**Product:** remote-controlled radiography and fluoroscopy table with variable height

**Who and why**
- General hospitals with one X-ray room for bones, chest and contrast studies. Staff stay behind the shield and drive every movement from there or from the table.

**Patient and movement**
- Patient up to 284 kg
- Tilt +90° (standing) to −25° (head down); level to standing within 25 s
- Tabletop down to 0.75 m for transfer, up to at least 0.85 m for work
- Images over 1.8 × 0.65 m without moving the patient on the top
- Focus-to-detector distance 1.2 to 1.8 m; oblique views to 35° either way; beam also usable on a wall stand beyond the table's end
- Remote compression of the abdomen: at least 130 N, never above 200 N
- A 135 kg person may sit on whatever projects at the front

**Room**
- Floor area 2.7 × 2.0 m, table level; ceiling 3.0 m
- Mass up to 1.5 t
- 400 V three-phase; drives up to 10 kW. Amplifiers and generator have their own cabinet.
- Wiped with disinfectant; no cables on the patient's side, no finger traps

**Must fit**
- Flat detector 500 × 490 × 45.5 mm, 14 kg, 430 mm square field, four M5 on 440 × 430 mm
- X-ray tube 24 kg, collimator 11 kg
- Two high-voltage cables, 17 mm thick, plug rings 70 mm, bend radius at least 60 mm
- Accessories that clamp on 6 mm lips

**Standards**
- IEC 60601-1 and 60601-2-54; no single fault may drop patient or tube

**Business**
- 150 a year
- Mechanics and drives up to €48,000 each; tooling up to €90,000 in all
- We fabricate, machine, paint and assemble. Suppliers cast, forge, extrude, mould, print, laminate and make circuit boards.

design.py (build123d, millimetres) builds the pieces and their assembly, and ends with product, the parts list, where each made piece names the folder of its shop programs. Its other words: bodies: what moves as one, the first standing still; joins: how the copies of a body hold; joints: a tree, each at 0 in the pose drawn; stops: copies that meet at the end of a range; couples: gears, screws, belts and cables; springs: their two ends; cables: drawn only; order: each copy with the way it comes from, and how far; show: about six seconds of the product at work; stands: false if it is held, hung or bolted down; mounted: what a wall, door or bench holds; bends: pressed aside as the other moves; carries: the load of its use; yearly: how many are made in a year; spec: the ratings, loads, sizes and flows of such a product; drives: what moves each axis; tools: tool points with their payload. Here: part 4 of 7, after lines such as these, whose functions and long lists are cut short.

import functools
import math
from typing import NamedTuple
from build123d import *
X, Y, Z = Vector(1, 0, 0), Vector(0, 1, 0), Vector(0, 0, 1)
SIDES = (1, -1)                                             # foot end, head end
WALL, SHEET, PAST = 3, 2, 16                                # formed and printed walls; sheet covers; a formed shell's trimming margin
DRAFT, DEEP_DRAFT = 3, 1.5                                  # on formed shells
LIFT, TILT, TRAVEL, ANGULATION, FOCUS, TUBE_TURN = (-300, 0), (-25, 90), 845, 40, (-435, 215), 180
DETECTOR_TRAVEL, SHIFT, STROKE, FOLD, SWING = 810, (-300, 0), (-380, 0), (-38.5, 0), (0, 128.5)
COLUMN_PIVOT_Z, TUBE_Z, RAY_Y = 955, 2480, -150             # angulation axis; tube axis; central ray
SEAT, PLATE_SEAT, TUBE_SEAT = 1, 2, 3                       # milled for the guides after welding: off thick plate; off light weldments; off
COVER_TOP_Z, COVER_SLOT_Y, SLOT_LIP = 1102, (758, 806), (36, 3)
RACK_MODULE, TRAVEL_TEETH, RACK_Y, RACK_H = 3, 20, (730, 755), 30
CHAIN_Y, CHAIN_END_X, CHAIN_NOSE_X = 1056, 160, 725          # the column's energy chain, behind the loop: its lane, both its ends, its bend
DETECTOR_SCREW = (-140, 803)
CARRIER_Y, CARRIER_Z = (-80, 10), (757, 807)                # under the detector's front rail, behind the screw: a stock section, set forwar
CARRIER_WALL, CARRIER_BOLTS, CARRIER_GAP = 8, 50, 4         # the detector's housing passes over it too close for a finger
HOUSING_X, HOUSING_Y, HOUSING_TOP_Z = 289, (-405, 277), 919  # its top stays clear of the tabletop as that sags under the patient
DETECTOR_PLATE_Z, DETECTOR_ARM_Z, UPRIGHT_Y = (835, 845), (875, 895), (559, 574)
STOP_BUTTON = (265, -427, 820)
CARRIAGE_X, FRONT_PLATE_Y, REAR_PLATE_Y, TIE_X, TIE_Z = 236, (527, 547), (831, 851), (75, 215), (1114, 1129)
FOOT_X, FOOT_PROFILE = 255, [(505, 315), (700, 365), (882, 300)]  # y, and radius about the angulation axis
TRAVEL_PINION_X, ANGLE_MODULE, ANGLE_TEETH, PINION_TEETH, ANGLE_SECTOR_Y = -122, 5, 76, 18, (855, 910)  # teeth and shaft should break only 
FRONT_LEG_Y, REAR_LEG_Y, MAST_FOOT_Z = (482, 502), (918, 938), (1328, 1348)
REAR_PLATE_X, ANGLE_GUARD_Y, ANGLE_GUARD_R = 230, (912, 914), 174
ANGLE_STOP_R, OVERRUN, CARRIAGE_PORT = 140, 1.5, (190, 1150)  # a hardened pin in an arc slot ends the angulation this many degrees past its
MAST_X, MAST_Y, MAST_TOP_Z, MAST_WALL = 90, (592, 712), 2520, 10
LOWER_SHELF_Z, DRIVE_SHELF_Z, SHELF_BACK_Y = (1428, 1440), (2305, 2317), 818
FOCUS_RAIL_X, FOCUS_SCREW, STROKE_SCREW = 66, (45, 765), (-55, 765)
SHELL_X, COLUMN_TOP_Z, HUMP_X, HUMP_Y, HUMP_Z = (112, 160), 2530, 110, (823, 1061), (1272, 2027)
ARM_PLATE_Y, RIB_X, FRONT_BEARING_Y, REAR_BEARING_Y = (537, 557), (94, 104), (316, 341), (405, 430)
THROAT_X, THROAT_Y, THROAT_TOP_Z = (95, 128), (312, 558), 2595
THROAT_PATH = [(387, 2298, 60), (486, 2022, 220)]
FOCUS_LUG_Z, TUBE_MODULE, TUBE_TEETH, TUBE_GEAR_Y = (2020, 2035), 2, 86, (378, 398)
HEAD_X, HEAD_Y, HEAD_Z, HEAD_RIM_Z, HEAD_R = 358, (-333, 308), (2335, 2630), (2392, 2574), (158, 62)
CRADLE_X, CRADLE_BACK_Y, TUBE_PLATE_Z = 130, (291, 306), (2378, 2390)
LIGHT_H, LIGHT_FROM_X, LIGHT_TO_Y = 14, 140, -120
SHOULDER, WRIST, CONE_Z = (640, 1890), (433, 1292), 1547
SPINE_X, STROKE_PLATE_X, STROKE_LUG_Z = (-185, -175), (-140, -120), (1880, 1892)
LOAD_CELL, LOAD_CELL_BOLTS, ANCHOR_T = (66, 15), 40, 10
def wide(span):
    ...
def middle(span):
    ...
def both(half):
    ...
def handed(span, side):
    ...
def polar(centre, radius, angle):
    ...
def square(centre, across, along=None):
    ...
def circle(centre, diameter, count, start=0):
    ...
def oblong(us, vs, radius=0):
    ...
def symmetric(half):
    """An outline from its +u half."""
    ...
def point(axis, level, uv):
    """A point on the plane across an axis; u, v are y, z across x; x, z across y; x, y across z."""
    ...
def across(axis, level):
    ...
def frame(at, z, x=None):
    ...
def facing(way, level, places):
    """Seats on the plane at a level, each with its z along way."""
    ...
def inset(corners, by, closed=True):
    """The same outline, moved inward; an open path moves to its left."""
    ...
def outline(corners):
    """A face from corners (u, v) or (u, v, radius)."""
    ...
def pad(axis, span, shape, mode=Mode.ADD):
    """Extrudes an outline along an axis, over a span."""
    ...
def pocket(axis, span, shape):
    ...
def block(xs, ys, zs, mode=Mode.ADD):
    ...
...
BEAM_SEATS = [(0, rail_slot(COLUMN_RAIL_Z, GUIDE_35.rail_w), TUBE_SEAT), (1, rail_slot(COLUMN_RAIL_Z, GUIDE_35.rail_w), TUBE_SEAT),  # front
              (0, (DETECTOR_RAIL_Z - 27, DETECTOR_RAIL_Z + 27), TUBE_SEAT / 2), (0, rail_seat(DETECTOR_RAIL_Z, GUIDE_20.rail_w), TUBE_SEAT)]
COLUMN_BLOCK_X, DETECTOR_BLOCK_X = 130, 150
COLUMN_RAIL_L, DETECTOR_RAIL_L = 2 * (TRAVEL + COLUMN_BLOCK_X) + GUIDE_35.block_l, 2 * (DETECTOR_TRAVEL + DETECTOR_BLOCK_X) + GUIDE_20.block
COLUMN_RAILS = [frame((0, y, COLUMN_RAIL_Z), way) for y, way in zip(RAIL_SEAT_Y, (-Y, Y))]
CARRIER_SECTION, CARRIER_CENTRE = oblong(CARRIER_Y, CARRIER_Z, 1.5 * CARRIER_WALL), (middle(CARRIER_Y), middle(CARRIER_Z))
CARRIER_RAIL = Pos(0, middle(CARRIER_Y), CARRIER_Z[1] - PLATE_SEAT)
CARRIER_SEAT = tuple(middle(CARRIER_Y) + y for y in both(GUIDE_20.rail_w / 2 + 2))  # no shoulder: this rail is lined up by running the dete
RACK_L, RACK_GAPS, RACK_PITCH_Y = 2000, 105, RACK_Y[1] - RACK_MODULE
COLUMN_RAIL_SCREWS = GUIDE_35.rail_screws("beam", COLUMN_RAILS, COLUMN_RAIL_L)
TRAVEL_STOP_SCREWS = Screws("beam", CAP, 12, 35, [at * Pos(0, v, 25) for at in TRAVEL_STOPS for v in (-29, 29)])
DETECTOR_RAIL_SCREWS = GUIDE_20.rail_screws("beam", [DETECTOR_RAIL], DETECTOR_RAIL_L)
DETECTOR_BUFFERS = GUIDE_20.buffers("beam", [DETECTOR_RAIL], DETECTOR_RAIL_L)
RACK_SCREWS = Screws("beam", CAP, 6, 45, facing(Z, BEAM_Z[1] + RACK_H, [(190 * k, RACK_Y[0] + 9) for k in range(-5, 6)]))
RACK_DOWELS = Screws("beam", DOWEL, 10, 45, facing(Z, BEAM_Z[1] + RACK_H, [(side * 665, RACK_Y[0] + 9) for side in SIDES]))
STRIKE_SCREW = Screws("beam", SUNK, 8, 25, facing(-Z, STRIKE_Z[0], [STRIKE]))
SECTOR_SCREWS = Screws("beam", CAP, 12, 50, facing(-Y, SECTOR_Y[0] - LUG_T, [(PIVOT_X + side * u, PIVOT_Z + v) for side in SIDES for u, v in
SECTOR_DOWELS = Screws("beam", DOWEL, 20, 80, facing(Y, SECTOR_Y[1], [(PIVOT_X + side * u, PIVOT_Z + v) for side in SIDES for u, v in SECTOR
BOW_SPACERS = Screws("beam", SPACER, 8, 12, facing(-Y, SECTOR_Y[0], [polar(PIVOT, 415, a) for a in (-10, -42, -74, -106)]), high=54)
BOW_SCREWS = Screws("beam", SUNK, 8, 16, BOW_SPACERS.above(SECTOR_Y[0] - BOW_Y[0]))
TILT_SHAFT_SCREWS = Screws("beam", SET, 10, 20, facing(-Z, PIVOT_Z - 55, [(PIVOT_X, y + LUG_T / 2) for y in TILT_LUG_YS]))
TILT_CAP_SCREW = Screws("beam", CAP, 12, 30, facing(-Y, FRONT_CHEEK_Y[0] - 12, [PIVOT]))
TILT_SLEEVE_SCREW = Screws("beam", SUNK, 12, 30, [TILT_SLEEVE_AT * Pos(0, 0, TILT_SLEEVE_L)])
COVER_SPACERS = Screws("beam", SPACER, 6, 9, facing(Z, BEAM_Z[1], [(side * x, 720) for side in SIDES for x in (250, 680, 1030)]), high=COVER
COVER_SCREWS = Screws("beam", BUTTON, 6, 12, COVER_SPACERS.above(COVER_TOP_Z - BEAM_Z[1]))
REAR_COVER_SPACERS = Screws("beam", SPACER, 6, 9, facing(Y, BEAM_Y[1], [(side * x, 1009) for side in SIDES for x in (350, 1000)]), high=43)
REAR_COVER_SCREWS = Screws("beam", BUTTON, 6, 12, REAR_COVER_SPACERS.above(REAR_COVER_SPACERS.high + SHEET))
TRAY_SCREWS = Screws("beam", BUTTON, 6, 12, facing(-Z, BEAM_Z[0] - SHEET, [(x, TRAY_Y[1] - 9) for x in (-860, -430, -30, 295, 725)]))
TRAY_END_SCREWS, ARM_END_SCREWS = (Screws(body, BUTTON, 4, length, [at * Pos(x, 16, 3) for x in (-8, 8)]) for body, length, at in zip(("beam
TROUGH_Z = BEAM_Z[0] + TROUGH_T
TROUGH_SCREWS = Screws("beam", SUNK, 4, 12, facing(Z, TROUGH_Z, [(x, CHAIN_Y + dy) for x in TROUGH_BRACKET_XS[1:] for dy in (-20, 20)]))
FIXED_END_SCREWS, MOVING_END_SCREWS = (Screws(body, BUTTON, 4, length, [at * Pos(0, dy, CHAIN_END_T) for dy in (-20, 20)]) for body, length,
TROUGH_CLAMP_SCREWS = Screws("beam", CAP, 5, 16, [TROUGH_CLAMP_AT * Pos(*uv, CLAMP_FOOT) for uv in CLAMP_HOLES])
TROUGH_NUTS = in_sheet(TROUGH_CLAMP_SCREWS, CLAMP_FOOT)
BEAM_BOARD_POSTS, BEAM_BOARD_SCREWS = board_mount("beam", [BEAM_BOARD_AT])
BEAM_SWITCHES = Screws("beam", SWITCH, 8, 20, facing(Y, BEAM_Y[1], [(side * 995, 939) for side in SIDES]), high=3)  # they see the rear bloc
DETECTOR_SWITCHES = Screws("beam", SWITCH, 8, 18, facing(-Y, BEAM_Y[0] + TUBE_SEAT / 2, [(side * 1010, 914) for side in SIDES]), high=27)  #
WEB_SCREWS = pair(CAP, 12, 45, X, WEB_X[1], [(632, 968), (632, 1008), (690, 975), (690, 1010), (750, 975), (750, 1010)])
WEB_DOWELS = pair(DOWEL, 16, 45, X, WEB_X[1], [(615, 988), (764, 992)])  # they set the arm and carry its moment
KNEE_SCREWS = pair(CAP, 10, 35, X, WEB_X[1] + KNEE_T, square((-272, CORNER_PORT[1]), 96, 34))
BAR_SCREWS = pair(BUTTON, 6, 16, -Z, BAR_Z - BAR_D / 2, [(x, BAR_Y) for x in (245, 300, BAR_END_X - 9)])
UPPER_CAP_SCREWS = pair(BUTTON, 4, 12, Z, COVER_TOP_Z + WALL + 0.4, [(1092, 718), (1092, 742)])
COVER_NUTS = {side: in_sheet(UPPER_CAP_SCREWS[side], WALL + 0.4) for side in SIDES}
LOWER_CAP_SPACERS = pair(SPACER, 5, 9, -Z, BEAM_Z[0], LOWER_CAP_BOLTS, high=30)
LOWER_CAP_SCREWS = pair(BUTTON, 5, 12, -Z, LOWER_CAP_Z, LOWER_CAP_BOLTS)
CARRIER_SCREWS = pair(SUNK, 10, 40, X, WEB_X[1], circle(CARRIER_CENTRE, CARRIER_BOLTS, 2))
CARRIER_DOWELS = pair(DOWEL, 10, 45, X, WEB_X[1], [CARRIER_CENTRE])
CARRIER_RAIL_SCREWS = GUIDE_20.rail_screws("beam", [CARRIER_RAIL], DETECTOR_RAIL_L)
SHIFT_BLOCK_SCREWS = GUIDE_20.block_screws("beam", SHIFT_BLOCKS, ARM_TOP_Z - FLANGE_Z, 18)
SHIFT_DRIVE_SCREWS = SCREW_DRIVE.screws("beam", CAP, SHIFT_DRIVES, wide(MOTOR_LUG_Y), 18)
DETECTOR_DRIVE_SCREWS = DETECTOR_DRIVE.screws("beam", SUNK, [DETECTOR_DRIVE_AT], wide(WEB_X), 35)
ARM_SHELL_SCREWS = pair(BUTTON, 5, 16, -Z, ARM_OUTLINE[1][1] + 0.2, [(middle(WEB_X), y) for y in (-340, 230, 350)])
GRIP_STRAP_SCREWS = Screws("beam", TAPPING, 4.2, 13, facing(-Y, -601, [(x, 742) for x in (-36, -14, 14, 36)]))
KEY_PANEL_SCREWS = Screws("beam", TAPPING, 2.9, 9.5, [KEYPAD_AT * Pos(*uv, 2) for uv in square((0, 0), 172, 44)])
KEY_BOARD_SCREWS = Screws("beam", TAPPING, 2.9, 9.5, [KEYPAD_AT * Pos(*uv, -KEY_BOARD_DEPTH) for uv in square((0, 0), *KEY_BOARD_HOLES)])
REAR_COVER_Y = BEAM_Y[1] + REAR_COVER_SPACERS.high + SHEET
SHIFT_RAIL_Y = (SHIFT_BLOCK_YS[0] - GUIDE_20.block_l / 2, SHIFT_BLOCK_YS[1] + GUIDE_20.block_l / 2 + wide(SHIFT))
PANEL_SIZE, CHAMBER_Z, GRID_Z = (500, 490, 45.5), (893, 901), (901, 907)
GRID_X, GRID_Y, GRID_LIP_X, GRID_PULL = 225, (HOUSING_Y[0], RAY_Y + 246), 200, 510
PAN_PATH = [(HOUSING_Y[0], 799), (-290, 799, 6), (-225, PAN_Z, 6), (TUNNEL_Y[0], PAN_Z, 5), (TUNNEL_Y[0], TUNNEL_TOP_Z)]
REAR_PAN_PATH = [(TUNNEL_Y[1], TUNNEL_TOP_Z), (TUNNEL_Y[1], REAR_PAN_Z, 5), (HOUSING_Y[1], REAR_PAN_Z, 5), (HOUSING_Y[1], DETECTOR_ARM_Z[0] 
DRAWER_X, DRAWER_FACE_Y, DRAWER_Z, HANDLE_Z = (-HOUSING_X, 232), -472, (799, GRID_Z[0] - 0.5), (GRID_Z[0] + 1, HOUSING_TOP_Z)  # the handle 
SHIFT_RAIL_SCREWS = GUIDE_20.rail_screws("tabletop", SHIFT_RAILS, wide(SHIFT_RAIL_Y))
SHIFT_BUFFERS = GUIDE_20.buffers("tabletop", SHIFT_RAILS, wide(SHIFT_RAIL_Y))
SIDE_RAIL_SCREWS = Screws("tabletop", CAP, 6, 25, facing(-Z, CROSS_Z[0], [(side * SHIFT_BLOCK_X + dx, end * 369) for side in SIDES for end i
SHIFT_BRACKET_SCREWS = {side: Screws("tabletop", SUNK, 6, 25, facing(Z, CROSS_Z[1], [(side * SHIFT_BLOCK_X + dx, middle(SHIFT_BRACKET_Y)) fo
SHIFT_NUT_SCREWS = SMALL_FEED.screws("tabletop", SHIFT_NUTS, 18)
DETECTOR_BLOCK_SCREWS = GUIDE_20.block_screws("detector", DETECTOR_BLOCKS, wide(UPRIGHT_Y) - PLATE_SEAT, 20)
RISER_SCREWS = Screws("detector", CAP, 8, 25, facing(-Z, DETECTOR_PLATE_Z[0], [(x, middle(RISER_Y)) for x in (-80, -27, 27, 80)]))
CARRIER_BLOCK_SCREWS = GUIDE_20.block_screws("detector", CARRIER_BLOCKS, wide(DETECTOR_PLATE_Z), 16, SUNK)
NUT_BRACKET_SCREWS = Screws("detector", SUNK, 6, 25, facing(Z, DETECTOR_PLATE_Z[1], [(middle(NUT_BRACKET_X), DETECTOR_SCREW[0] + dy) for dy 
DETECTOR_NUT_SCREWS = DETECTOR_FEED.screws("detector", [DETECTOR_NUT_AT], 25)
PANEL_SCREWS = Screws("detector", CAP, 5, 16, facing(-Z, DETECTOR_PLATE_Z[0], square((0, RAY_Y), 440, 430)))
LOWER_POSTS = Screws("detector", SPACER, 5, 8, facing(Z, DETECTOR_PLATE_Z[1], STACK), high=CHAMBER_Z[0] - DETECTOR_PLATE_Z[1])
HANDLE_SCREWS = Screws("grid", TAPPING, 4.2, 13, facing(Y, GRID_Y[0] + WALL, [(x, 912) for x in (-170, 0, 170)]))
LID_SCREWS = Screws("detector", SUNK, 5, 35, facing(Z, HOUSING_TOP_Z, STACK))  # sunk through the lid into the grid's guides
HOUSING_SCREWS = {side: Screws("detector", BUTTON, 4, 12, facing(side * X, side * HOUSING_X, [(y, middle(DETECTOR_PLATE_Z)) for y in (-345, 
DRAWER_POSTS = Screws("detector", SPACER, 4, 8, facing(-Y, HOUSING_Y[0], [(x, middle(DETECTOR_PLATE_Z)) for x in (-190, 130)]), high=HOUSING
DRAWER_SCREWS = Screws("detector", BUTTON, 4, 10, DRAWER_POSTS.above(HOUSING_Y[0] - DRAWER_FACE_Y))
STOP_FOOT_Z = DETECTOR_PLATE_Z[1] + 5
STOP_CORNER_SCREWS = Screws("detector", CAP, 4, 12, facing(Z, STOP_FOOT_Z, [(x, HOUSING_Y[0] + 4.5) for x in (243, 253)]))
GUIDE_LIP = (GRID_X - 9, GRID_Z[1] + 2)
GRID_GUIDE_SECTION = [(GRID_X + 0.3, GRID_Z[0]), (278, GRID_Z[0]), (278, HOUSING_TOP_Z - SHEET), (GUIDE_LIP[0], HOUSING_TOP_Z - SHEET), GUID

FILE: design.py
def make_grid_guide():
    with BuildPart() as part:
        pad("y", both(RAY_Y - GRID_Y[0]), GRID_GUIDE_SECTION)
        clearance(LID_SCREWS, at=Pos(0, RAY_Y, 0))
    return part.part


def make_grid_felt():
    """Under the guide's lip; it presses on the grid's frame and keeps it in."""
    with BuildPart() as part:
        block((GUIDE_LIP[0], GRID_X - 1), both(200), (GRID_Z[1] - 0.4, GUIDE_LIP[1]))
    return part.part


def make_grid_handle():
    """The top of the drawer's front."""
    (left, right), side_y = DRAWER_X, -452
    with BuildPart() as part:
        pad("z", HANDLE_Z, [(left, HOUSING_Y[0]), (left, side_y, 6), (left + 36, DRAWER_FACE_Y, 12), (right - 36, DRAWER_FACE_Y, 12), (right, side_y, 6), (right, HOUSING_Y[0])])
        tapped(HANDLE_SCREWS)
    return part.part


def make_detector_side(brushed=True):
    """Three banks of vents, and the ways for screw, rail carrier and rail."""
    with BuildPart() as part:
        pad("x", (0, SHEET), [*PAN_PATH[:-1], inset(CARRIER_SECTION, -CARRIER_GAP)[-1], REAR_PAN_PATH[-2], (HOUSING_Y[1], HOUSING_TOP_Z - SHEET), (HOUSING_Y[0], HOUSING_TOP_Z - SHEET)])
        for y in (-395, -272, -149):
            for z in (874, 886, 898):
                pocket("x", (0, SHEET), oblong((y, y + 112), (z - 3, z + 3), 2.9))
        pocket("x", (0, SHEET), oblong((-26, 70), (883, 889), 2.9))
        pocket("x", (0, SHEET), oblong([middle(CARRIER_Y) + y for y in both(GUIDE_20.rail_w / 2 + CARRIER_GAP)], (CARRIER_Z[0], CARRIER_RAIL.position.Z + GUIDE_20.rail_h + CARRIER_GAP), 3))
        bore("x", (0, SHEET), 36, DETECTOR_SCREW)
        bore("x", (0, SHEET), CLEARANCE[4], *[(s.position.Y, s.position.Z) for s in HOUSING_SCREWS[1].seats])
        if brushed:
            break_edges(part)
    return part.part


def make_detector_pan():
    with BuildPart() as part:
        folded("x", both(HOUSING_X - SHEET), PAN_PATH)
    return part.part


def make_detector_rear_pan():
    with BuildPart() as part:
        folded("x", both(HOUSING_X - SHEET), REAR_PAN_PATH)
    return part.part


def make_detector_lid():
    with BuildPart() as part:
        pad("z", (HOUSING_TOP_Z - SHEET, HOUSING_TOP_Z), oblong(both(HOUSING_X), HOUSING_Y, 3))
        clearance(LID_SCREWS)
    return part.part


def drawer_form(wall):
    """The housing's front under the grid's handle: its ends and its chin slope back, and a scoop lets the fingers in."""
    if not wall:
        return drawer_form(WALL).offset_3d(None, WALL, kind=Kind.ARC)
    body = dish("y", HOUSING_Y[0], DRAWER_FACE_Y, oblong(DRAWER_X, DRAWER_Z, 14), DRAFT, 8, wall)
    chin = [(-430, 770), (-438, 799), (-474, 833), (-500, 858), (-500, 770)]
    cuts = [Solid.extrude(across("x", -400) * outline(inset(chin, -wall)), 800 * X)]
    for x, way in zip(DRAWER_X, (-1, 1)):
        cuts.append(Solid.extrude(across("z", 700) * outline(inset([(x + way * 20, -440), (x - way * 48, -478), (x + way * 20, -478)], -wall)), 300 * Z))
    scoop = [across("z", z) * outline(symmetric([(half, -490), (half, -476), (half - 45, -476 + deep)])).outer_wire() for z, half, deep in ((850, 85, 4), (910, 125, 30))]
    cuts.append(Pos(middle(DRAWER_X), 0, 0) * Solid.make_loft(scoop, ruled=True))
    return eased(body.cut(*cuts).solid(), 3, lambda p: p.Y < HOUSING_Y[0], least=5)


def make_drawer_front():
    with BuildPart() as part:
        formed(drawer_form)
        block(both(400), (-500, HOUSING_Y[0] - 0.3), (700, 1000), Mode.INTERSECT)
        clearance(DRAWER_SCREWS)
    return part.part


def make_stop_corner():
    xs, zs = (DRAWER_X[1] + 3, HOUSING_X), (DRAWER_Z[0], HANDLE_Z[1])
    with BuildPart() as part:
        pad("z", zs, [(xs[0], HOUSING_Y[0]), (xs[0], STOP_BUTTON[1], 4), (xs[1], STOP_BUTTON[1], 10), (xs[1], HOUSING_Y[0])])
        block((xs[0] + WALL, xs[1] - WALL - 2), (STOP_BUTTON[1] + WALL, HOUSING_Y[0]), (zs[0] + WALL, zs[1] - WALL), Mode.SUBTRACT)
        block(xs, (HOUSING_Y[0] - 5, HOUSING_Y[0]), (DETECTOR_PLATE_Z[1], 862))
        block((xs[0] + 3, 258), (HOUSING_Y[0], HOUSING_Y[0] + 9), (DETECTOR_PLATE_Z[1], STOP_FOOT_Z))  # foot on the detector plate
        clearance(STOP_CORNER_SCREWS)
        bore("y", (STOP_BUTTON[1], STOP_BUTTON[1] + WALL), 22.3, (STOP_BUTTON[0], STOP_BUTTON[2]))  # for a 22 mm stop button
    return part.part


def make_stop_button():
    with BuildPart() as part:
        turned([(0, -40), (10, -40), (10, -14), (11, -14), (11, 0), (14, 0), (14, 6), (9, 6), (9, 10), (15, 10), (15, 16, 2), (8, 22, 8), (0, 22)])
    return part.part


# Column carriage and column

COLUMN_PIVOT = (0, COLUMN_PIVOT_Z)
FRONT_COLUMN_BLOCKS, REAR_COLUMN_BLOCKS = ([rail * Pos(side * COLUMN_BLOCK_X, 0, 0) for side in SIDES] for rail in COLUMN_RAILS)
TRAVEL_PINION = (TRAVEL_PINION_X, RACK_PITCH_Y + RACK_MODULE * TRAVEL_TEETH / 2)
TRAVEL_DRIVE_AT, CATCH_AT = (frame((side * TRAVEL_PINION_X, TRAVEL_PINION[1], TIE_Z[1]), -Z, -Y) for side in SIDES)
TRAVEL_RATIO = 360 / (math.pi * RACK_MODULE * TRAVEL_TEETH)  # degrees a millimetre
TRAVEL_OUTPUTS_AT = [at * Rot(0, 0, TRAVEL_RATIO * at.position.X) for at in (TRAVEL_DRIVE_AT, CATCH_AT)]
ANGLE_PINION = (0, COLUMN_PIVOT_Z + ANGLE_MODULE * (ANGLE_TEETH + PINION_TEETH) / 2)
ANGLE_DRIVE_AT = frame(point("y", REAR_PLATE_Y[0], ANGLE_PINION), Y, X)
ANGLE_OUTPUT_AT = frame(point("y", REAR_PLATE_Y[0], ANGLE_PINION), Y, point("y", 0, polar((0, 0), 1, meshed(90, ANGLE_TEETH, PINION_TEETH))))
ANGLE_SECTOR_AT = frame(point("y", ANGLE_SECTOR_Y[1], COLUMN_PIVOT), -Y)

TRUNNION_FLANGE, TRUNNION_BOLTS, TRUNNION_SEAT = (88, 10), 64, B20206[0] + SEAT_FIT  # the seat is ground m6
FOCUS_BLOCK_ZS, STROKE_BLOCK_ZS, STROKE_RAIL_Y = (2040, 2240), (1830, 1950), 660
FOCUS_RAIL_Z = (FOCUS_BLOCK_ZS[0] + FOCUS[0] - GUIDE_25.block_l / 2, FOCUS_BLOCK_ZS[1] + FOCUS[1] + GUIDE_25.block_l / 2)
STROKE_RAIL_Z = (STROKE_BLOCK_ZS[0] + STROKE[0] - GUIDE_20.block_l / 2, STROKE_BLOCK_ZS[1] + GUIDE_20.block_l / 2)
FOCUS_RAILS = [frame((side * FOCUS_RAIL_X, MAST_Y[0] + TUBE_SEAT, middle(FOCUS_RAIL_Z)), -Y, Z) for side in SIDES]
STROKE_RAIL = frame((-MAST_X, STROKE_RAIL_Y, middle(STROKE_RAIL_Z)), -X, Z)
FOCUS_DRIVE_AT, STROKE_DRIVE_AT = (frame((*xy, DRIVE_SHELF_Z[1]), -Z, Y) for xy in (FOCUS_SCREW, STROKE_SCREW))
COLUMN_BOARDS = [frame((0, SHELF_BACK_Y + WALL, z), Y) for z in (1700, 1850)]
HUMP_POSTS, MAST_CAP_Z = [(-25, 1500), (-25, 1775)], (MAST_TOP_Z, COLUMN_TOP_Z - SHEET)

FRONT_PLATE_SCREWS = GUIDE_35.block_screws("carriage", FRONT_COLUMN_BLOCKS, wide(FRONT_PLATE_Y), 30)
REAR_PLATE_SCREWS = GUIDE_35.block_screws("carriage", REAR_COLUMN_BLOCKS, wide(REAR_PLATE_Y), 30, SUNK)
TIE_BOLTS = [(side * x, middle(TIE_Z)) for side in SIDES for x in (112, 192)]
FRONT_TIE_SCREWS = Screws("carriage", CAP, 8, 35, facing(-Y, FRONT_PLATE_Y[0], TIE_BOLTS))
REAR_TIE_SCREWS = Screws("carriage", SUNK, 8, 35, facing(Y, REAR_PLATE_Y[1], TIE_BOLTS))
TRAVEL_DRIVE_SCREWS = TRAVEL_DRIVE.screws("carriage", SUNK, [TRAVEL_DRIVE_AT], wide(TIE_Z), 30)
CATCH_SCREWS = TRAVEL_DRIVE.screws("carriage", BUTTON, [CATCH_AT], wide(TIE_Z), 30)
ANGLE_DRIVE_SCREWS = ANGLE_DRIVE.screws("carriage", SUNK, [ANGLE_DRIVE_AT], wide(REAR_PLATE_Y), 40)
CHAIN_ARM_SCREWS = Screws("carriage", CAP, 6, 16, facing(X, REAR_PLATE_X + 4, [(middle(REAR_PLATE_Y), z) for z in (975, 998)]))
GUARD_SPACERS = Screws("carriage", SPACER, 5, 8, facing(Y, REAR_PLATE_Y[1], [(side * x, z) for side in SIDES for x, z in ((75, 1177), (200, 1040))]), high=ANGLE_GUARD_Y[0] - REAR_PLATE_Y[1])
GUARD_SCREWS = Screws("carriage", BUTTON, 5, 12, GUARD_SPACERS.above(ANGLE_GUARD_Y[1] - REAR_PLATE_Y[1]))
ANGLE_STOP_PIN = Screws("column", DOWEL, 20, 100, facing(Y, REAR_LEG_Y[1], [(0, COLUMN_PIVOT_Z + ANGLE_STOP_R)]))
LEG_CLAMP_AT = frame((0, REAR_LEG_Y[1], 1385), Y, Z)
LEG_CLAMP_SCREWS = Screws("column", CAP, 5, 16, [LEG_CLAMP_AT * Pos(*uv, CLAMP_FOOT) for uv in CLAMP_HOLES])
FOOT_BOLTS = [(178, 14), (216, 13)]                         # x, and the spacer under the drafted wall
FOOT_SPACERS = [Screws("carriage", SPACER, 5, 8, facing(-Y, FRONT_PLATE_Y[0], [(side * x, 994) for side in SIDES]), high) for x, high in FOOT_BOLTS]
FOOT_SIDE_BOLT = (765, middle(TIE_Z))
FOOT_SIDE_SPACERS = [Screws("carriage", SPACER, 5, 8, facing(side * X, side * TIE_X[1], [FOOT_SIDE_BOLT]), high=FOOT_X - WALL - TIE_X[1]) for side in SIDES]
FOOT_SCREWS = {side: Screws("carriage", BUTTON, 5, 12, [*[frame((side * x, FRONT_PLATE_Y[0] - high - WALL - 0.5, 994), -Y) for x, high in FOOT_BOLTS], *facing(side * X, side * (FOOT_X + WALL), [FOOT_SIDE_BOLT])]) for side in SIDES}
FRONT_TRUNNION_SCREWS = Screws("column", SUNK, 8, 25, facing(-Y, FRONT_LEG_Y[0] - TRUNNION_FLANGE[1], circle(COLUMN_PIVOT, TRUNNION_BOLTS, 4, 45)))
REAR_TRUNNION_SCREWS = Screws("column", SUNK, 8, 25, facing(Y, REAR_LEG_Y[1] + TRUNNION_FLANGE[1], circle(COLUMN_PIVOT, TRUNNION_BOLTS, 4, 45)))
ANGLE_SECTOR_SCREWS = Screws("column", CAP, 12, 60, facing(Y, REAR_LEG_Y[1], [(side * x, COLUMN_PIVOT_Z + v) for side in SIDES for x, v in ((28, 85), (34, 120), (40, 152))]))
FOCUS_RAIL_SCREWS = GUIDE_25.rail_screws("column", FOCUS_RAILS, wide(FOCUS_RAIL_Z))
FOCUS_BUFFERS = GUIDE_25.buffers("column", FOCUS_RAILS[:1], wide(FOCUS_RAIL_Z))
STROKE_RAIL_SCREWS = GUIDE_20.rail_screws("column", [STROKE_RAIL], wide(STROKE_RAIL_Z))
STROKE_BUFFERS = GUIDE_20.buffers("column", [STROKE_RAIL], wide(STROKE_RAIL_Z))
FOCUS_DRIVE_SCREWS = FOCUS_DRIVE.screws("column", CAP, [FOCUS_DRIVE_AT], wide(DRIVE_SHELF_Z), 25)
STROKE_DRIVE_SCREWS = SCREW_DRIVE.screws("column", CAP, [STROKE_DRIVE_AT], wide(DRIVE_SHELF_Z), 20)
TOE_BOLT = (612, 1405)
TOE_SPACERS = [Screws("column", SPACER, 5, 8, facing(side * X, side * MAST_X, [TOE_BOLT]), high=SHELL_X[1] - WALL - MAST_X) for side in SIDES]
SHELL_SCREWS = {side: Screws("column", BUTTON, 5, 12, facing(side * X, side * SHELL_X[1], [TOE_BOLT, *[(y, middle(zs)) for zs in (LOWER_SHELF_Z, DRIVE_SHELF_Z) for y in (728, 795)]])) for side in SIDES}
STRAP_TOP_SCREWS = Screws("column", BUTTON, 5, 8, facing(Z, COLUMN_TOP_Z, [(side * 55, 650) for side in SIDES]))
STRAP_BACK_SCREWS = Screws("column", BUTTON, 5, 16, facing(Y, SHELF_BACK_Y + WALL + SHEET, [(side * 75, middle(DRIVE_SHELF_Z)) for side in SIDES]))
BOARD_PLATE_SCREWS = Screws("column", BUTTON, 5, 12, facing(Z, LOWER_SHELF_Z[1] + WALL, [(side * 62, 838) for side in SIDES]))
HUMP_POST_SCREWS = Screws("column", BUTTON, 5, 12, facing(-Y, SHELF_BACK_Y, HUMP_POSTS))
HUMP_SCREWS = Screws("column", BUTTON, 5, 12, facing(Y, HUMP_Y[1], HUMP_POSTS))
COLUMN_BOARD_POSTS, COLUMN_BOARD_SCREWS = board_mount("column", COLUMN_BOARDS)
LEG_COVER_Y, NICHE_Y, NICHE_RIM_Z = 464, (450, 560), 1270
LEG_COVER_SPACERS = Screws("column", SPACER, 5, 8, facing(-Y, FRONT_LEG_Y[0], [(side * 55, 1165) for side in SIDES]), high=FRONT_LEG_Y[0] - LEG_COVER_Y - WALL)
LEG_COVER_SCREWS = Screws("column", BUTTON, 5, 12, LEG_COVER_SPACERS.above(FRONT_LEG_Y[0] - LEG_COVER_Y + 0.1))
NICHE_SPACERS = Screws("column", SPACER, 5, 8, facing(-Y, FRONT_LEG_Y[0], [(side * 62, middle(MAST_FOOT_Z)) for side in SIDES]), high=27)
NICHE_SCREWS = Screws("column", BUTTON, 5, 12, NICHE_SPACERS.above(30.4))
COLUMN_SWITCHES = Screws("column", SWITCH, 8, 10, facing(Y, MAST_Y[1], [(65, middle(FOCUS_LUG_Z) + end) for end in FOCUS]), high=17)  # they see the focus lug 7 before the buffers
MAST_PORT = (-8, 1660)


def make_carriage_front():
    with BuildPart() as part:
        pad("y", FRONT_PLATE_Y, symmetric([(35, 908, 20), (70, 925), (CARRIAGE_X, 925, 6), (CARRIAGE_X, 1100), (TIE_X[1], TIE_Z[1])]))
        bore("y", FRONT_PLATE_Y, B20206[1] - 7, COLUMN_PIVOT)
        fit_bore("y", (FRONT_PLATE_Y[0], FRONT_PLATE_Y[0] + B20206[2]), housing(B20206), COLUMN_PIVOT)
        pocket("y", FRONT_PLATE_Y, oblong(both(150), (1030, 1090), 25))
        clearance(FRONT_PLATE_SCREWS, FRONT_TIE_SCREWS)
        tapped(*FOOT_SPACERS, through=True)
    return part.part


def make_carriage_rear():
    ends, slot = [90 + side * (ANGULATION + OVERRUN) for side in SIDES], ANGLE_STOP_PIN.d + 1
    with BuildPart() as part:
        pad("y", REAR_PLATE_Y, symmetric([(35, 908, 20), (70, 925), (175, 925, 6), (REAR_PLATE_X, 965, 6), (REAR_PLATE_X, 1158, 20), (62, 1253, 40)]))
        bore("y", REAR_PLATE_Y, B20206[1] - 7, COLUMN_PIVOT)
        fit_bore("y", (REAR_PLATE_Y[1], REAR_PLATE_Y[1] - B20206[2]), housing(B20206), COLUMN_PIVOT)
        bore("y", REAR_PLATE_Y, ANGLE_DRIVE.pilot, ANGLE_PINION)
        pocket("y", REAR_PLATE_Y, crescent(COLUMN_PIVOT, (ANGLE_STOP_R - slot / 2, ANGLE_STOP_R + slot / 2), ends))
        bore("y", REAR_PLATE_Y, slot, *[polar(COLUMN_PIVOT, ANGLE_STOP_R, end) for end in ends])
        bore("y", REAR_PLATE_Y, 30, CARRIAGE_PORT)
        clearance(REAR_PLATE_SCREWS, REAR_TIE_SCREWS, ANGLE_DRIVE_SCREWS)
        tapped(GUARD_SPACERS, through=True)
        tapped(CHAIN_ARM_SCREWS)
    return part.part


GUARD_PATH = symmetric([(212, 930), (212, 1050, 20), (30, 1245, 20)])


def make_angle_guard_band():
    """With its lid it shuts the angulation gears in"""
    with BuildPart() as part:
        folded("y", (REAR_PLATE_Y[1] + 0.5, ANGLE_GUARD_Y[0]), GUARD_PATH)
    return part.part


def make_angle_guard_lid(brushed=True):
    with BuildPart() as part:
        pad("y", ANGLE_GUARD_Y, GUARD_PATH)
        bore("y", ANGLE_GUARD_Y, 2 * ANGLE_GUARD_R, COLUMN_PIVOT)
        block(both(ANGLE_GUARD_R), ANGLE_GUARD_Y, (900, COLUMN_PIVOT_Z), Mode.SUBTRACT)
        clearance(GUARD_SCREWS)
        if brushed:
            break_edges(part)
    return part.part


CHAIN_SHELF_Z = TROUGH_Z + 2 * CHAIN_R
CHAIN_ARM_PATH = [(REAR_PLATE_X + 4, 965), (REAR_PLATE_X + 4, CHAIN_SHELF_Z, 8), (CHAIN_END_X - CHAIN_END_L / 2, CHAIN_SHELF_Z)]


def make_chain_arm():
    """Carries the chain's moving end behind the sweep of the column's leg"""
    with BuildPart() as part:
        folded("y", (REAR_PLATE_Y[0], CHAIN_Y + CHAIN_W / 2), CHAIN_ARM_PATH, 4)
        block((100, 300), (800, CHAIN_Y - CHAIN_W / 2), (CHAIN_SHELF_Z - 16, 1100), Mode.SUBTRACT)
        pocket("x", (200, 300), [(900, 965), (1110, 1015), (1110, 900), (900, 900)])
        clearance(CHAIN_ARM_SCREWS)
        tapped(MOVING_END_SCREWS, through=True)
    return part.part


def make_carriage_tie():
    """Both ties are alike; the one at the head end carries the travel gearmotor, the other the fall arrester."""
    with BuildPart() as part:
        block(handed(TIE_X, -1), (FRONT_PLATE_Y[1], REAR_PLATE_Y[0]), TIE_Z)
        bore("z", TIE_Z, TRAVEL_DRIVE.pilot, TRAVEL_PINION)
        clearance(TRAVEL_DRIVE_SCREWS)
        tapped(FRONT_TIE_SCREWS, REAR_TIE_SCREWS, *FOOT_SIDE_SPACERS)
    return part.part


def make_travel_pinion():
    return make_pinion(RACK_MODULE, TRAVEL_TEETH, RACK_H, TRAVEL_DRIVE)


def make_angle_pinion():
    return make_pinion(ANGLE_MODULE, PINION_TEETH, wide(ANGLE_SECTOR_Y), ANGLE_DRIVE)


FOOT_CENTRE = (-24, COLUMN_PIVOT_Z - 60)                    # of the drum, which has draft at the seam
FOOT_NOTCH = [(543, 940), (543, 1063, 16), (678, COVER_TOP_Z + 7, 210), (930, COVER_TOP_Z + 7)]  # over the beam's covers


def foot_form(wall):
    """Half a drum round an axis below the angulation axis, with a flat side."""
    (y0, r0), (y1, r1), (y2, r2) = [(y, r + COLUMN_PIVOT_Z - FOOT_CENTRE[1]) for y, r in FOOT_PROFILE]
    crown = inset([(r0 - (r1 - r0) / 5, y0 - (y1 - y0) / 5), (r1, y1, 250), (r2 - (r1 - r2) / 3, y2 + (y2 - y1) / 3)], wall, False)
    drum = Solid.revolve(Pos(FOOT_CENTRE[0], 0, FOOT_CENTRE[1]) * outline([(0, crown[0][1]), *crown, (0, crown[-1][1])]), -120, Axis(point("y", 0, FOOT_CENTRE), Y))
    return eased(dish("x", 0, FOOT_X, oblong((y0, y2 + 25), (950, 1400), 14), DEEP_DRAFT, 8, wall) & drum, 7 - wall, lambda p: p.X > 0)


@functools.cache
def make_right_foot():
    with BuildPart() as part:
        formed(foot_form)
        block((0.2, 300), (500, FOOT_PROFILE[2][0]), (981, 1400), Mode.INTERSECT)
        pocket("x", (FOOT_X - 14, 300), [*FOOT_NOTCH, (930, 940)])
        clearance(FOOT_SCREWS[1])
    return part.part


def make_left_foot():
    return opposite(make_right_foot())


def make_foot_tab():
    """Runs just over the slot's lips, ahead of the foot."""
    with BuildPart() as part:
        pad("x", (0, WALL), oblong((738, 800), (COVER_TOP_Z + SLOT_LIP[1] + 4, 1148), 4))
        bore("x", (0, WALL), CLEARANCE[5], FOOT_SIDE_BOLT)
    return part.part


MAST_FIXTURE = [(0, MAST_FOOT_Z[1] + 25), (0, MAST_TOP_Z - 25)]  # holes that hold it while the rail seats are milled

def make_mast():
    """A hollow section 180 x 120 x 10. The welded column is straightened, and its seats are milled then."""
    with BuildPart() as part:
        pad("z", (MAST_FOOT_Z[1], MAST_TOP_Z), oblong(both(MAST_X), MAST_Y, 1.5 * MAST_WALL))
        pocket("z", (MAST_FOOT_Z[1], MAST_TOP_Z), inset(oblong(both(MAST_X), MAST_Y, 1.5 * MAST_WALL), MAST_WALL))
        for side in SIDES:
            block(handed((FOCUS_RAIL_X - GUIDE_25.rail_w / 2, MAST_X), side), (MAST_Y[0], MAST_Y[0] + TUBE_SEAT), (1300, 2600), Mode.SUBTRACT)  # rail seats
        bore("y", MAST_Y, CLEARANCE[6], *MAST_FIXTURE)
        bore("y", (MAST_Y[1] - MAST_WALL, MAST_Y[1]), SMALL_PORT, MAST_PORT)
        tapped(FOCUS_RAIL_SCREWS, FOCUS_BUFFERS, STROKE_RAIL_SCREWS, STROKE_BUFFERS, COLUMN_SWITCHES, *TOE_SPACERS, through=True)
    return part.part


def make_mast_foot():
    with BuildPart() as part:
        pad("z", MAST_FOOT_Z, symmetric([(80, FRONT_LEG_Y[0]), (80, 520), (100, MAST_Y[0] + 2), (100, REAR_LEG_Y[0])]))
        bore("z", MAST_FOOT_Z, 50, (0, middle(MAST_Y)))  # vents the mast
        tapped(NICHE_SPACERS)
    return part.part


def make_mast_cap():
    with BuildPart() as part:
        pad("z", MAST_CAP_Z, oblong(both(MAST_X - 4), (MAST_Y[0] + 4, MAST_Y[1] - 4), 8))
        tapped(STRAP_TOP_SCREWS, through=True)
    return part.part


def make_mast_web():
    with BuildPart() as part:
        block(both(5), (MAST_Y[1], REAR_LEG_Y[0]), (MAST_FOOT_Z[1], LOWER_SHELF_Z[0]))
    return part.part


def make_mast_trim():
    """Shuts the gap between the mast and the left shell; the right gap is the focus blade's slot."""
    with BuildPart() as part:
        block((WALL + 8 - SHELL_X[1], -MAST_X), (MAST_Y[0] + 1.5 * MAST_WALL, MAST_Y[0] + 1.5 * MAST_WALL + SHEET), (1440, MAST_TOP_Z - 10))
    return part.part


def leg(ys, half, top):
    pad("y", ys, symmetric([(32, COLUMN_PIVOT_Z - 46, 36), (half, 1090, 100), (half, top)]))
    bore("y", ys, 40, COLUMN_PIVOT)


def make_front_leg():
    with BuildPart() as part:
        leg(FRONT_LEG_Y, 78, MAST_FOOT_Z[0])
        tapped(FRONT_TRUNNION_SCREWS, LEG_COVER_SPACERS, through=True)
    return part.part


def make_rear_leg():
    with BuildPart() as part:
        leg(REAR_LEG_Y, 78, LOWER_SHELF_Z[1])
        dowelled(ANGLE_STOP_PIN)
        tapped(REAR_TRUNNION_SCREWS, LEG_CLAMP_SCREWS, through=True)
        clearance(ANGLE_SECTOR_SCREWS)
    return part.part


def trunnion(reach):
    with BuildPart() as part:
        shaft([(TRUNNION_FLANGE[0], 0), (39.97, reach - 3), (38, reach), (TRUNNION_SEAT, reach + B20206[2])], -TRUNNION_FLANGE[1], lead=0.8)
        clearance(FRONT_TRUNNION_SCREWS, at=frame(point("y", FRONT_LEG_Y[0], COLUMN_PIVOT), Y))
    return part.part


def make_front_trunnion():
    return trunnion(FRONT_PLATE_Y[0] - FRONT_LEG_Y[0])


def make_rear_trunnion():
    return trunnion(REAR_LEG_Y[1] - REAR_PLATE_Y[1])


STOP_PIN_HOLE = ANGLE_STOP_PIN.d + 0.1                      # the pin is tight in the leg, and leans on the sector


def make_angle_sector(teeth=True):
    """The trunnion in its bore and the stop pin carry the torque to the leg; its teeth are hardened."""
    span, end = (0, wide(ANGLE_SECTOR_Y)), 90 - 49.7
    with BuildPart() as part:
        extrude(toothed(ANGLE_MODULE, ANGLE_TEETH, teeth), wide(ANGLE_SECTOR_Y), dir=Z)
        pad("z", span, symmetric([(24, -44, 40), polar((0, 0), 178, end), polar((0, 0), 300, end), (100, 300)]), Mode.INTERSECT)
        bore("z", span, 40)
        tapped(ANGLE_SECTOR_SCREWS, at=ANGLE_SECTOR_AT, through=True)
        holes(ANGLE_STOP_PIN.seats, STOP_PIN_HOLE, ANGLE_STOP_PIN.length, ANGLE_SECTOR_AT)
    return part.part


def make_sector_packer():
    """Leaves room for the guard's lid between the gears and the leg."""
    ys = (ANGLE_SECTOR_Y[1], REAR_LEG_Y[0])
    with BuildPart() as part:
        pad("y", ys, symmetric([(50, COLUMN_PIVOT_Z + 65, 10), (56, COLUMN_PIVOT_Z + 167, 16)]))
        holes(ANGLE_STOP_PIN.seats, ANGLE_STOP_PIN.d + 1, ANGLE_STOP_PIN.length)
        clearance(ANGLE_SECTOR_SCREWS)
    return part.part


def shelf(zs, back):
    inner = SHELL_X[1] - WALL
    pad("z", zs, symmetric([(inner, MAST_Y[1]), (inner, 806), (108, 806, 4), *back]))
    for side in SIDES:
        tapped(SHELL_SCREWS[side])


def make_lower_shelf():
    with BuildPart() as part:
        shelf(LOWER_SHELF_Z, [(84, 840), (84, REAR_LEG_Y[0])])
        bore("z", LOWER_SHELF_Z, 22, FOCUS_SCREW)
        bore("z", LOWER_SHELF_Z, 18, STROKE_SCREW)
        tapped(BOARD_PLATE_SCREWS, through=True)
    return part.part


def make_drive_shelf():
    with BuildPart() as part:
        shelf(DRIVE_SHELF_Z, [(100, SHELF_BACK_Y)])
        bore("z", DRIVE_SHELF_Z, 36, FOCUS_SCREW)
        bore("z", DRIVE_SHELF_Z, 26, STROKE_SCREW)
        bore("z", DRIVE_SHELF_Z, 24, (-10, 797))  # cable way
        clearance(FOCUS_DRIVE_SCREWS, STROKE_DRIVE_SCREWS)
        tapped(STRAP_BACK_SCREWS)
    return part.part


BOARD_PLATE_PATH = [(SHELF_BACK_Y, DRIVE_SHELF_Z[1] + 10), (SHELF_BACK_Y, LOWER_SHELF_Z[1], 2 * WALL), (850, LOWER_SHELF_Z[1])]


def make_board_plate():
    with BuildPart() as part:
        folded("x", both(84), BOARD_PLATE_PATH, WALL)
        pocket("y", (810, 830), oblong((-30, 110), (1900, 2012), 15))  # cable way
        clearance(STRAP_BACK_SCREWS, BOARD_PLATE_SCREWS, HUMP_POST_SCREWS)
        tapped(COLUMN_BOARD_POSTS, through=True)
    return part.part


def shell_form(wall):
    """A side of the column, with a toe that reaches forward beside the compressor's niche."""
    if not wall:
        return shell_form(WALL).solid().offset_3d(None, WALL, kind=Kind.ARC)
    body = dish("x", *SHELL_X, [(562, COLUMN_TOP_Z, 16), (824, COLUMN_TOP_Z, 112), (850, 1320, 40), (680, 1314, 300), (520, 1272, 200), (452, 1250, 14), (452, 1372, 20), (562, 1425, 30)], DRAFT, 10, wall)
    toe = Solid.extrude(across("z", 1200) * outline(inset([(128, 440), (162, 560), (200, 560), (200, 440)], -wall)), 300 * Z)
    bevel = Solid.make_loft([across("z", z) * outline(inset([(110 + off, 545 - off), (170 + off, 612 - off), (200 + off, 545 - off)], -wall)).outer_wire() for z, off in ((1400, 24), (1450, 0), (1920, 0), (2010, 24))], ruled=True)
    return body.cut(toe, bevel)


@functools.cache
def make_right_column_shell():
    with BuildPart() as part:
        formed(shell_form)
        block((SHELL_X[0], 200), (400, 900), (1200, 2600), Mode.INTERSECT)
        clearance(SHELL_SCREWS[1])
    return part.part


STROKE_SLOT = oblong((SHOULDER[0] - 16, SHOULDER[0] + 16), (SHOULDER[1] + STROKE[0] - 40, SHOULDER[1] + 18), 10)


def make_left_column_shell():
    with BuildPart() as part:
        add(opposite(make_right_column_shell()))
        pocket("x", (-170, -150), STROKE_SLOT)
    return part.part


STRAP_PATH = [(SHELF_BACK_Y + WALL + SHEET, HUMP_Z[1] - 2), (SHELF_BACK_Y + WALL + SHEET, COLUMN_TOP_Z, 110), (566, COLUMN_TOP_Z)]


def make_column_strap(brushed=True):
    with BuildPart() as part:
        folded("x", both(SHELL_X[0] - 1), STRAP_PATH)
        clearance(STRAP_TOP_SCREWS, STRAP_BACK_SCREWS)
        if brushed:
            break_edges(part)
    return part.part


def hump_form(wall):
    return dish("y", *HUMP_Y, oblong(both(HUMP_X), (HUMP_Z[0] - 22, HUMP_Z[1]), 68), DEEP_DRAFT, 58, wall)


def make_hump():
    with BuildPart() as part:
        formed(hump_form)
        block(both(200), (HUMP_Y[0] + 0.3, 1100), (HUMP_Z[0], 2100), Mode.INTERSECT)
        clearance(HUMP_SCREWS)
    return part.part


def leg_cover_form(wall):
    """A shield over the front leg, and the niche's sill."""
    shield = dish("y", FRONT_LEG_Y[1], LEG_COVER_Y, symmetric([(39, COLUMN_PIVOT_Z - 54, 48), (97, 1020, 60), (97, 1310, 16)]), DRAFT, 7, wall)
    return shield.fuse(dish("y", FRONT_LEG_Y[1], NICHE_Y[0], oblong(both(96), (1186, 1305), 14), DRAFT, 7, wall))


def make_leg_cover():
    with BuildPart() as part:
        formed(leg_cover_form)
        block(both(150), (400, FRONT_LEG_Y[1]), (800, NICHE_RIM_Z - 1), Mode.INTERSECT)
        clearance(LEG_COVER_SCREWS)
    return part.part


def niche_form(wall):
    """Its back slopes, so that the tube arm can come down behind it."""
    low = NICHE_RIM_Z - PAST
    if not wall:
        return niche_form(WALL).offset_3d(None, WALL, kind=Kind.ARC)
    plan = dish("z", NICHE_RIM_Z, 1680, symmetric([(97, NICHE_Y[0], 22), (110, 520, 70), (110, 600, 22)]), DEEP_DRAFT, 5, wall)
    side = Solid.extrude(across("x", -150) * outline(inset([(400, low - 20), (400, 1630), (470, 1630), (486, 1580), (620, 1448), (620, low - 20)], wall)), 300 * X)
    arch = Solid.extrude(across("y", 400) * outline(inset(symmetric([(125, low - 20), (125, 1490), (62, 1626, 70)]), wall)), 250 * Y)
    return eased(plan & side & arch, 2, lambda p: p.Z > NICHE_RIM_Z)


def make_niche_cover():
    with BuildPart() as part:
        formed(niche_form)
        block(both(150), (400, NICHE_Y[1]), (NICHE_RIM_Z, 1700), Mode.INTERSECT)
        bore("y", (440, 466), 110, (0, CONE_Z))  # the cone's niche
        clearance(NICHE_SCREWS)
    return part.part


# Tube arm, head and compressor

TUBE_AXIS = (0, TUBE_Z)
FOCUS_BLOCKS = [frame((side * FOCUS_RAIL_X, MAST_Y[0] + TUBE_SEAT, z), -Y, Z) for side in SIDES for z in FOCUS_BLOCK_ZS]
ARM_PLATE_SEATS = [handed(rail_seat(FOCUS_RAIL_X, GUIDE_25.block_w), side) for side in SIDES]
ARM_PLATE_FIXTURE = [(0, 2020), (0, 2110), (0, 2195)]        # holes that hold it while the seats are milled
FOCUS_NUT_AT = frame((*FOCUS_SCREW, FOCUS_LUG_Z[0]), -Z, Y)
BLADE_END_Y = FOCUS_SCREW[1] + 18                           # the cables pass behind it
TUBE_PINION = (0, TUBE_Z - TUBE_MODULE * (TUBE_TEETH + PINION_TEETH) / 2)
TUBE_DRIVE_AT = frame(point("y", REAR_BEARING_Y[1], TUBE_PINION), -Y, -Z)
TUBE_OUTPUT_AT = frame(point("y", REAR_BEARING_Y[1], TUBE_PINION), -Y, point("y", 0, polar((0, 0), 1, meshed(270, TUBE_TEETH, PINION_TEETH))))
TUBE_SHAFT_AT = frame(point("y", CRADLE_BACK_Y[0], TUBE_AXIS), Y)
THROAT_TOP_PATH = [(450, THROAT_TOP_Z, 70), (540, COLUMN_TOP_Z, 50)]
THROAT_OUTLINE = [(262, THROAT_TOP_Z, 36), *THROAT_TOP_PATH, (620, COLUMN_TOP_Z, 36), (620, 1897, 36), *THROAT_PATH[::-1], (262, THROAT_PATH[0][1], 36)]
THROAT_SLOPE = (Vector(0, *THROAT_PATH[1][:2]) - Vector(0, *THROAT_PATH[0][:2])).normalized()
THROAT_AT = frame(Vector(0, *THROAT_PATH[0][:2]) + THROAT_SLOPE * 150, THROAT_SLOPE.cross(X), X)  # on the dark panel, z out of it
HEAD_OUTLINE = [(-HEAD_X, HEAD_Y[0], HEAD_R[0]), (HEAD_X, HEAD_Y[0], HEAD_R[0]), (HEAD_X, HEAD_Y[1], HEAD_R[1]), (-HEAD_X, HEAD_Y[1], HEAD_R[1])]
BAND_PATH = [(-HEAD_X - SHEET, 285), (-HEAD_X - SHEET, HEAD_Y[0] - SHEET, HEAD_R[0] + SHEET), (HEAD_X + SHEET, HEAD_Y[0] - SHEET, HEAD_R[0] + SHEET), (HEAD_X + SHEET, 285)]
HEAD_POSTS, HEAD_GRIP_Y = [(side * 100, y) for side in SIDES for y in (-275, 165)], -99
HEAD_LEDS = facing(Y, HEAD_Y[0] - SHEET, [(side * (LIGHT_FROM_X + 15), TUBE_Z) for side in SIDES])
TUBE_AT = Pos(0, RAY_Y, TUBE_Z)
COLLIMATOR_AT = Pos(0, RAY_Y, TUBE_PLATE_Z[0])
ARM_WAY = (Vector(0, *WRIST) - Vector(0, *SHOULDER)).normalized()
STROKE_BLOCKS = [frame((-MAST_X, STROKE_RAIL_Y, z), -X, Z) for z in STROKE_BLOCK_ZS]
STROKE_NUT_AT = frame((*STROKE_SCREW, STROKE_LUG_Z[1] + LOAD_CELL[1]), Z, Y)
FOLD_DRIVE_AT, SWING_DRIVE_AT = frame(point("x", SPINE_X[0], SHOULDER), X, ARM_WAY), frame(point("x", SPINE_X[0], WRIST), X, -ARM_WAY)
FOLD_OUTPUT_AT = frame(point("x", SPINE_X[0], SHOULDER), X)
ARM_L, ARM_R, ARM_DEPTH = math.dist(SHOULDER, WRIST), (57, 44), 65
LINK_X, LINK_Y, LINK_PIN_XS, SPINE_HOLE = 20, (415, 448), (-9, 9), (62, 35)
CONE_AT = frame((0, LINK_Y[1], CONE_Z), -Y)
TUBE_SWITCH_R, TUBE_HUB_D, TUBE_PILOT_D = 73, 124, 108
TUBE_SHAFT_BORE = 88                                        # passes the 70 mm ring of an IEC 60526 plug beside the other cable

FOCUS_BLOCK_SCREWS = GUIDE_25.block_screws("tube arm", FOCUS_BLOCKS, wide(ARM_PLATE_Y) - PLATE_SEAT, 25)

FOCUS_LUG_SCREWS = Screws("tube arm", SUNK, 8, 25, facing(X, RIB_X[1], [(FOCUS_SCREW[1] + dy, middle(FOCUS_LUG_Z)) for dy in (-40, -18, 4)]))
FOCUS_NUT_SCREWS = FOCUS_FEED.screws("tube arm", [FOCUS_NUT_AT], 22)
TUBE_DRIVE_SCREWS = TUBE_DRIVE.screws("tube arm", CAP, [TUBE_DRIVE_AT], wide(REAR_BEARING_Y), 35)
TUBE_SWITCH = Screws("tube arm", SWITCH, 8, 20, facing(-Y, REAR_BEARING_Y[0], [(0, TUBE_Z + TUBE_SWITCH_R)]), high=5)  # it loses the gear at a hole, half a turn either way
THROAT_SPACERS = {side: Screws("tube arm", SPACER, 5, 8, facing(side * X, side * RIB_X[1], [(368, 2540), (368, 2350), (515, 2250)]), high=THROAT_X[1] - WALL - RIB_X[1]) for side in SIDES}
THROAT_SCREWS = {side: Screws("tube arm", BUTTON, 5, 12, THROAT_SPACERS[side].above(THROAT_X[1] - RIB_X[1])) for side in SIDES}
THROAT_UPPER_SCREWS = Screws("tube arm", BUTTON, 4, 10, facing(-Z, THROAT_PATH[0][1], [(side * 76, 326) for side in SIDES]))
THROAT_BAR_SCREWS = Screws("tube arm", BUTTON, 4, 10, [THROAT_AT * Pos(side * 76, 0, 0) for side in SIDES])
THROAT_TOP_SCREWS = Screws("tube arm", BUTTON, 4, 10, facing(Z, THROAT_TOP_Z, [(side * 60, middle(FRONT_BEARING_Y)) for side in SIDES]))
TUBE_FLANGE_SCREWS = Screws("head", CAP, 8, 25, facing(-Y, CRADLE_BACK_Y[0] - 12, circle(TUBE_AXIS, 128, 6)))
TUBE_GEAR_SCREWS = Screws("head", SET, 8, 12, [frame(point("y", TUBE_GEAR_Y[0] - 10, polar(TUBE_AXIS, TUBE_HUB_D / 2, a)), point("y", 0, polar((0, 0), 1, a))) for a in (60, 120)])
COLLAR_SCREW = Screws("head", SET, 8, 12, facing(Z, TUBE_Z + TUBE_HUB_D / 2, [(0, REAR_BEARING_Y[1] + 10)]))
TUBE_SCREWS = Screws("head", CAP, 8, 20, facing(Z, TUBE_PLATE_Z[1] + 10, square((0, RAY_Y), 120, 200)))
COLLIMATOR_SCREWS = Screws("head", SUNK, 6, 25, facing(Z, TUBE_PLATE_Z[1], circle((0, RAY_Y), 92, 4, 45)))
HEAD_BOTTOM_SPACERS = Screws("head", SPACER, 5, 20, facing(-Z, TUBE_PLATE_Z[0], HEAD_POSTS), high=TUBE_PLATE_Z[0] - HEAD_Z[0] - WALL)
HEAD_BOTTOM_SCREWS = Screws("head", BUTTON, 5, 12, facing(-Z, HEAD_Z[0], HEAD_POSTS))
HEAD_TOP_SCREWS = Screws("head", BUTTON, 5, 12, facing(Z, HEAD_Z[1], HEAD_POSTS))
HEAD_REAR_SCREWS = Screws("head", BUTTON, 5, 12, facing(Y, HEAD_Y[1], square(TUBE_AXIS, 216, 130)))
BAND_SCREWS = {side: Screws("head", BUTTON, 4, 10, facing(side * X, side * (HEAD_X + SHEET), [(190, 2563), (190, 2403), (236, 2520)])) for side in SIDES}
BAND_NUTS = [in_sheet(BAND_SCREWS[side], SHEET) for side in SIDES]
BROW_SCREWS = Screws("head", TAPPING, 2.9, 13, facing(-Y, HEAD_Y[0] - SHEET, [(side * 160, HEAD_RIM_Z[1] + 6) for side in SIDES]))
STROKE_BLOCK_SCREWS = GUIDE_20.block_screws("compressor", STROKE_BLOCKS, wide(STROKE_PLATE_X), 25, SUNK)
STROKE_NUT_SCREWS = SMALL_FEED.screws("compressor", [STROKE_NUT_AT], 18)
LOAD_CELL_SCREWS = Screws("compressor", CAP, 4, 25, facing(Z, STROKE_LUG_Z[1] + LOAD_CELL[1], square(STROKE_SCREW, LOAD_CELL_BOLTS)))
DRAW_SCREW = Screws("compressor", CAP, 8, 100, [FOLD_OUTPUT_AT * Pos(0, 0, FOLD_DRIVE.draw) * Rot(180, 0, 0)])
FOLD_DRIVE_SCREWS = FOLD_DRIVE.screws("compressor arm", SUNK, [FOLD_DRIVE_AT], wide(SPINE_X), 20)
SWING_DRIVE_SCREWS = SWING_DRIVE.screws("compressor arm", SUNK, [SWING_DRIVE_AT], wide(SPINE_X), 20)
ARM_SPACERS = Screws("compressor arm", SPACER, 5, 8, [FOLD_DRIVE_AT * Pos(*uv) * Rot(180, 0, 0) for uv in ((230, 0), (330, -30), (470, -28), (470, 28))], high=ARM_DEPTH - wide(SPINE_X) - WALL)
ARM_COVER_SCREWS = Screws("compressor arm", BUTTON, 5, 12, ARM_SPACERS.above(ARM_DEPTH - wide(SPINE_X)))
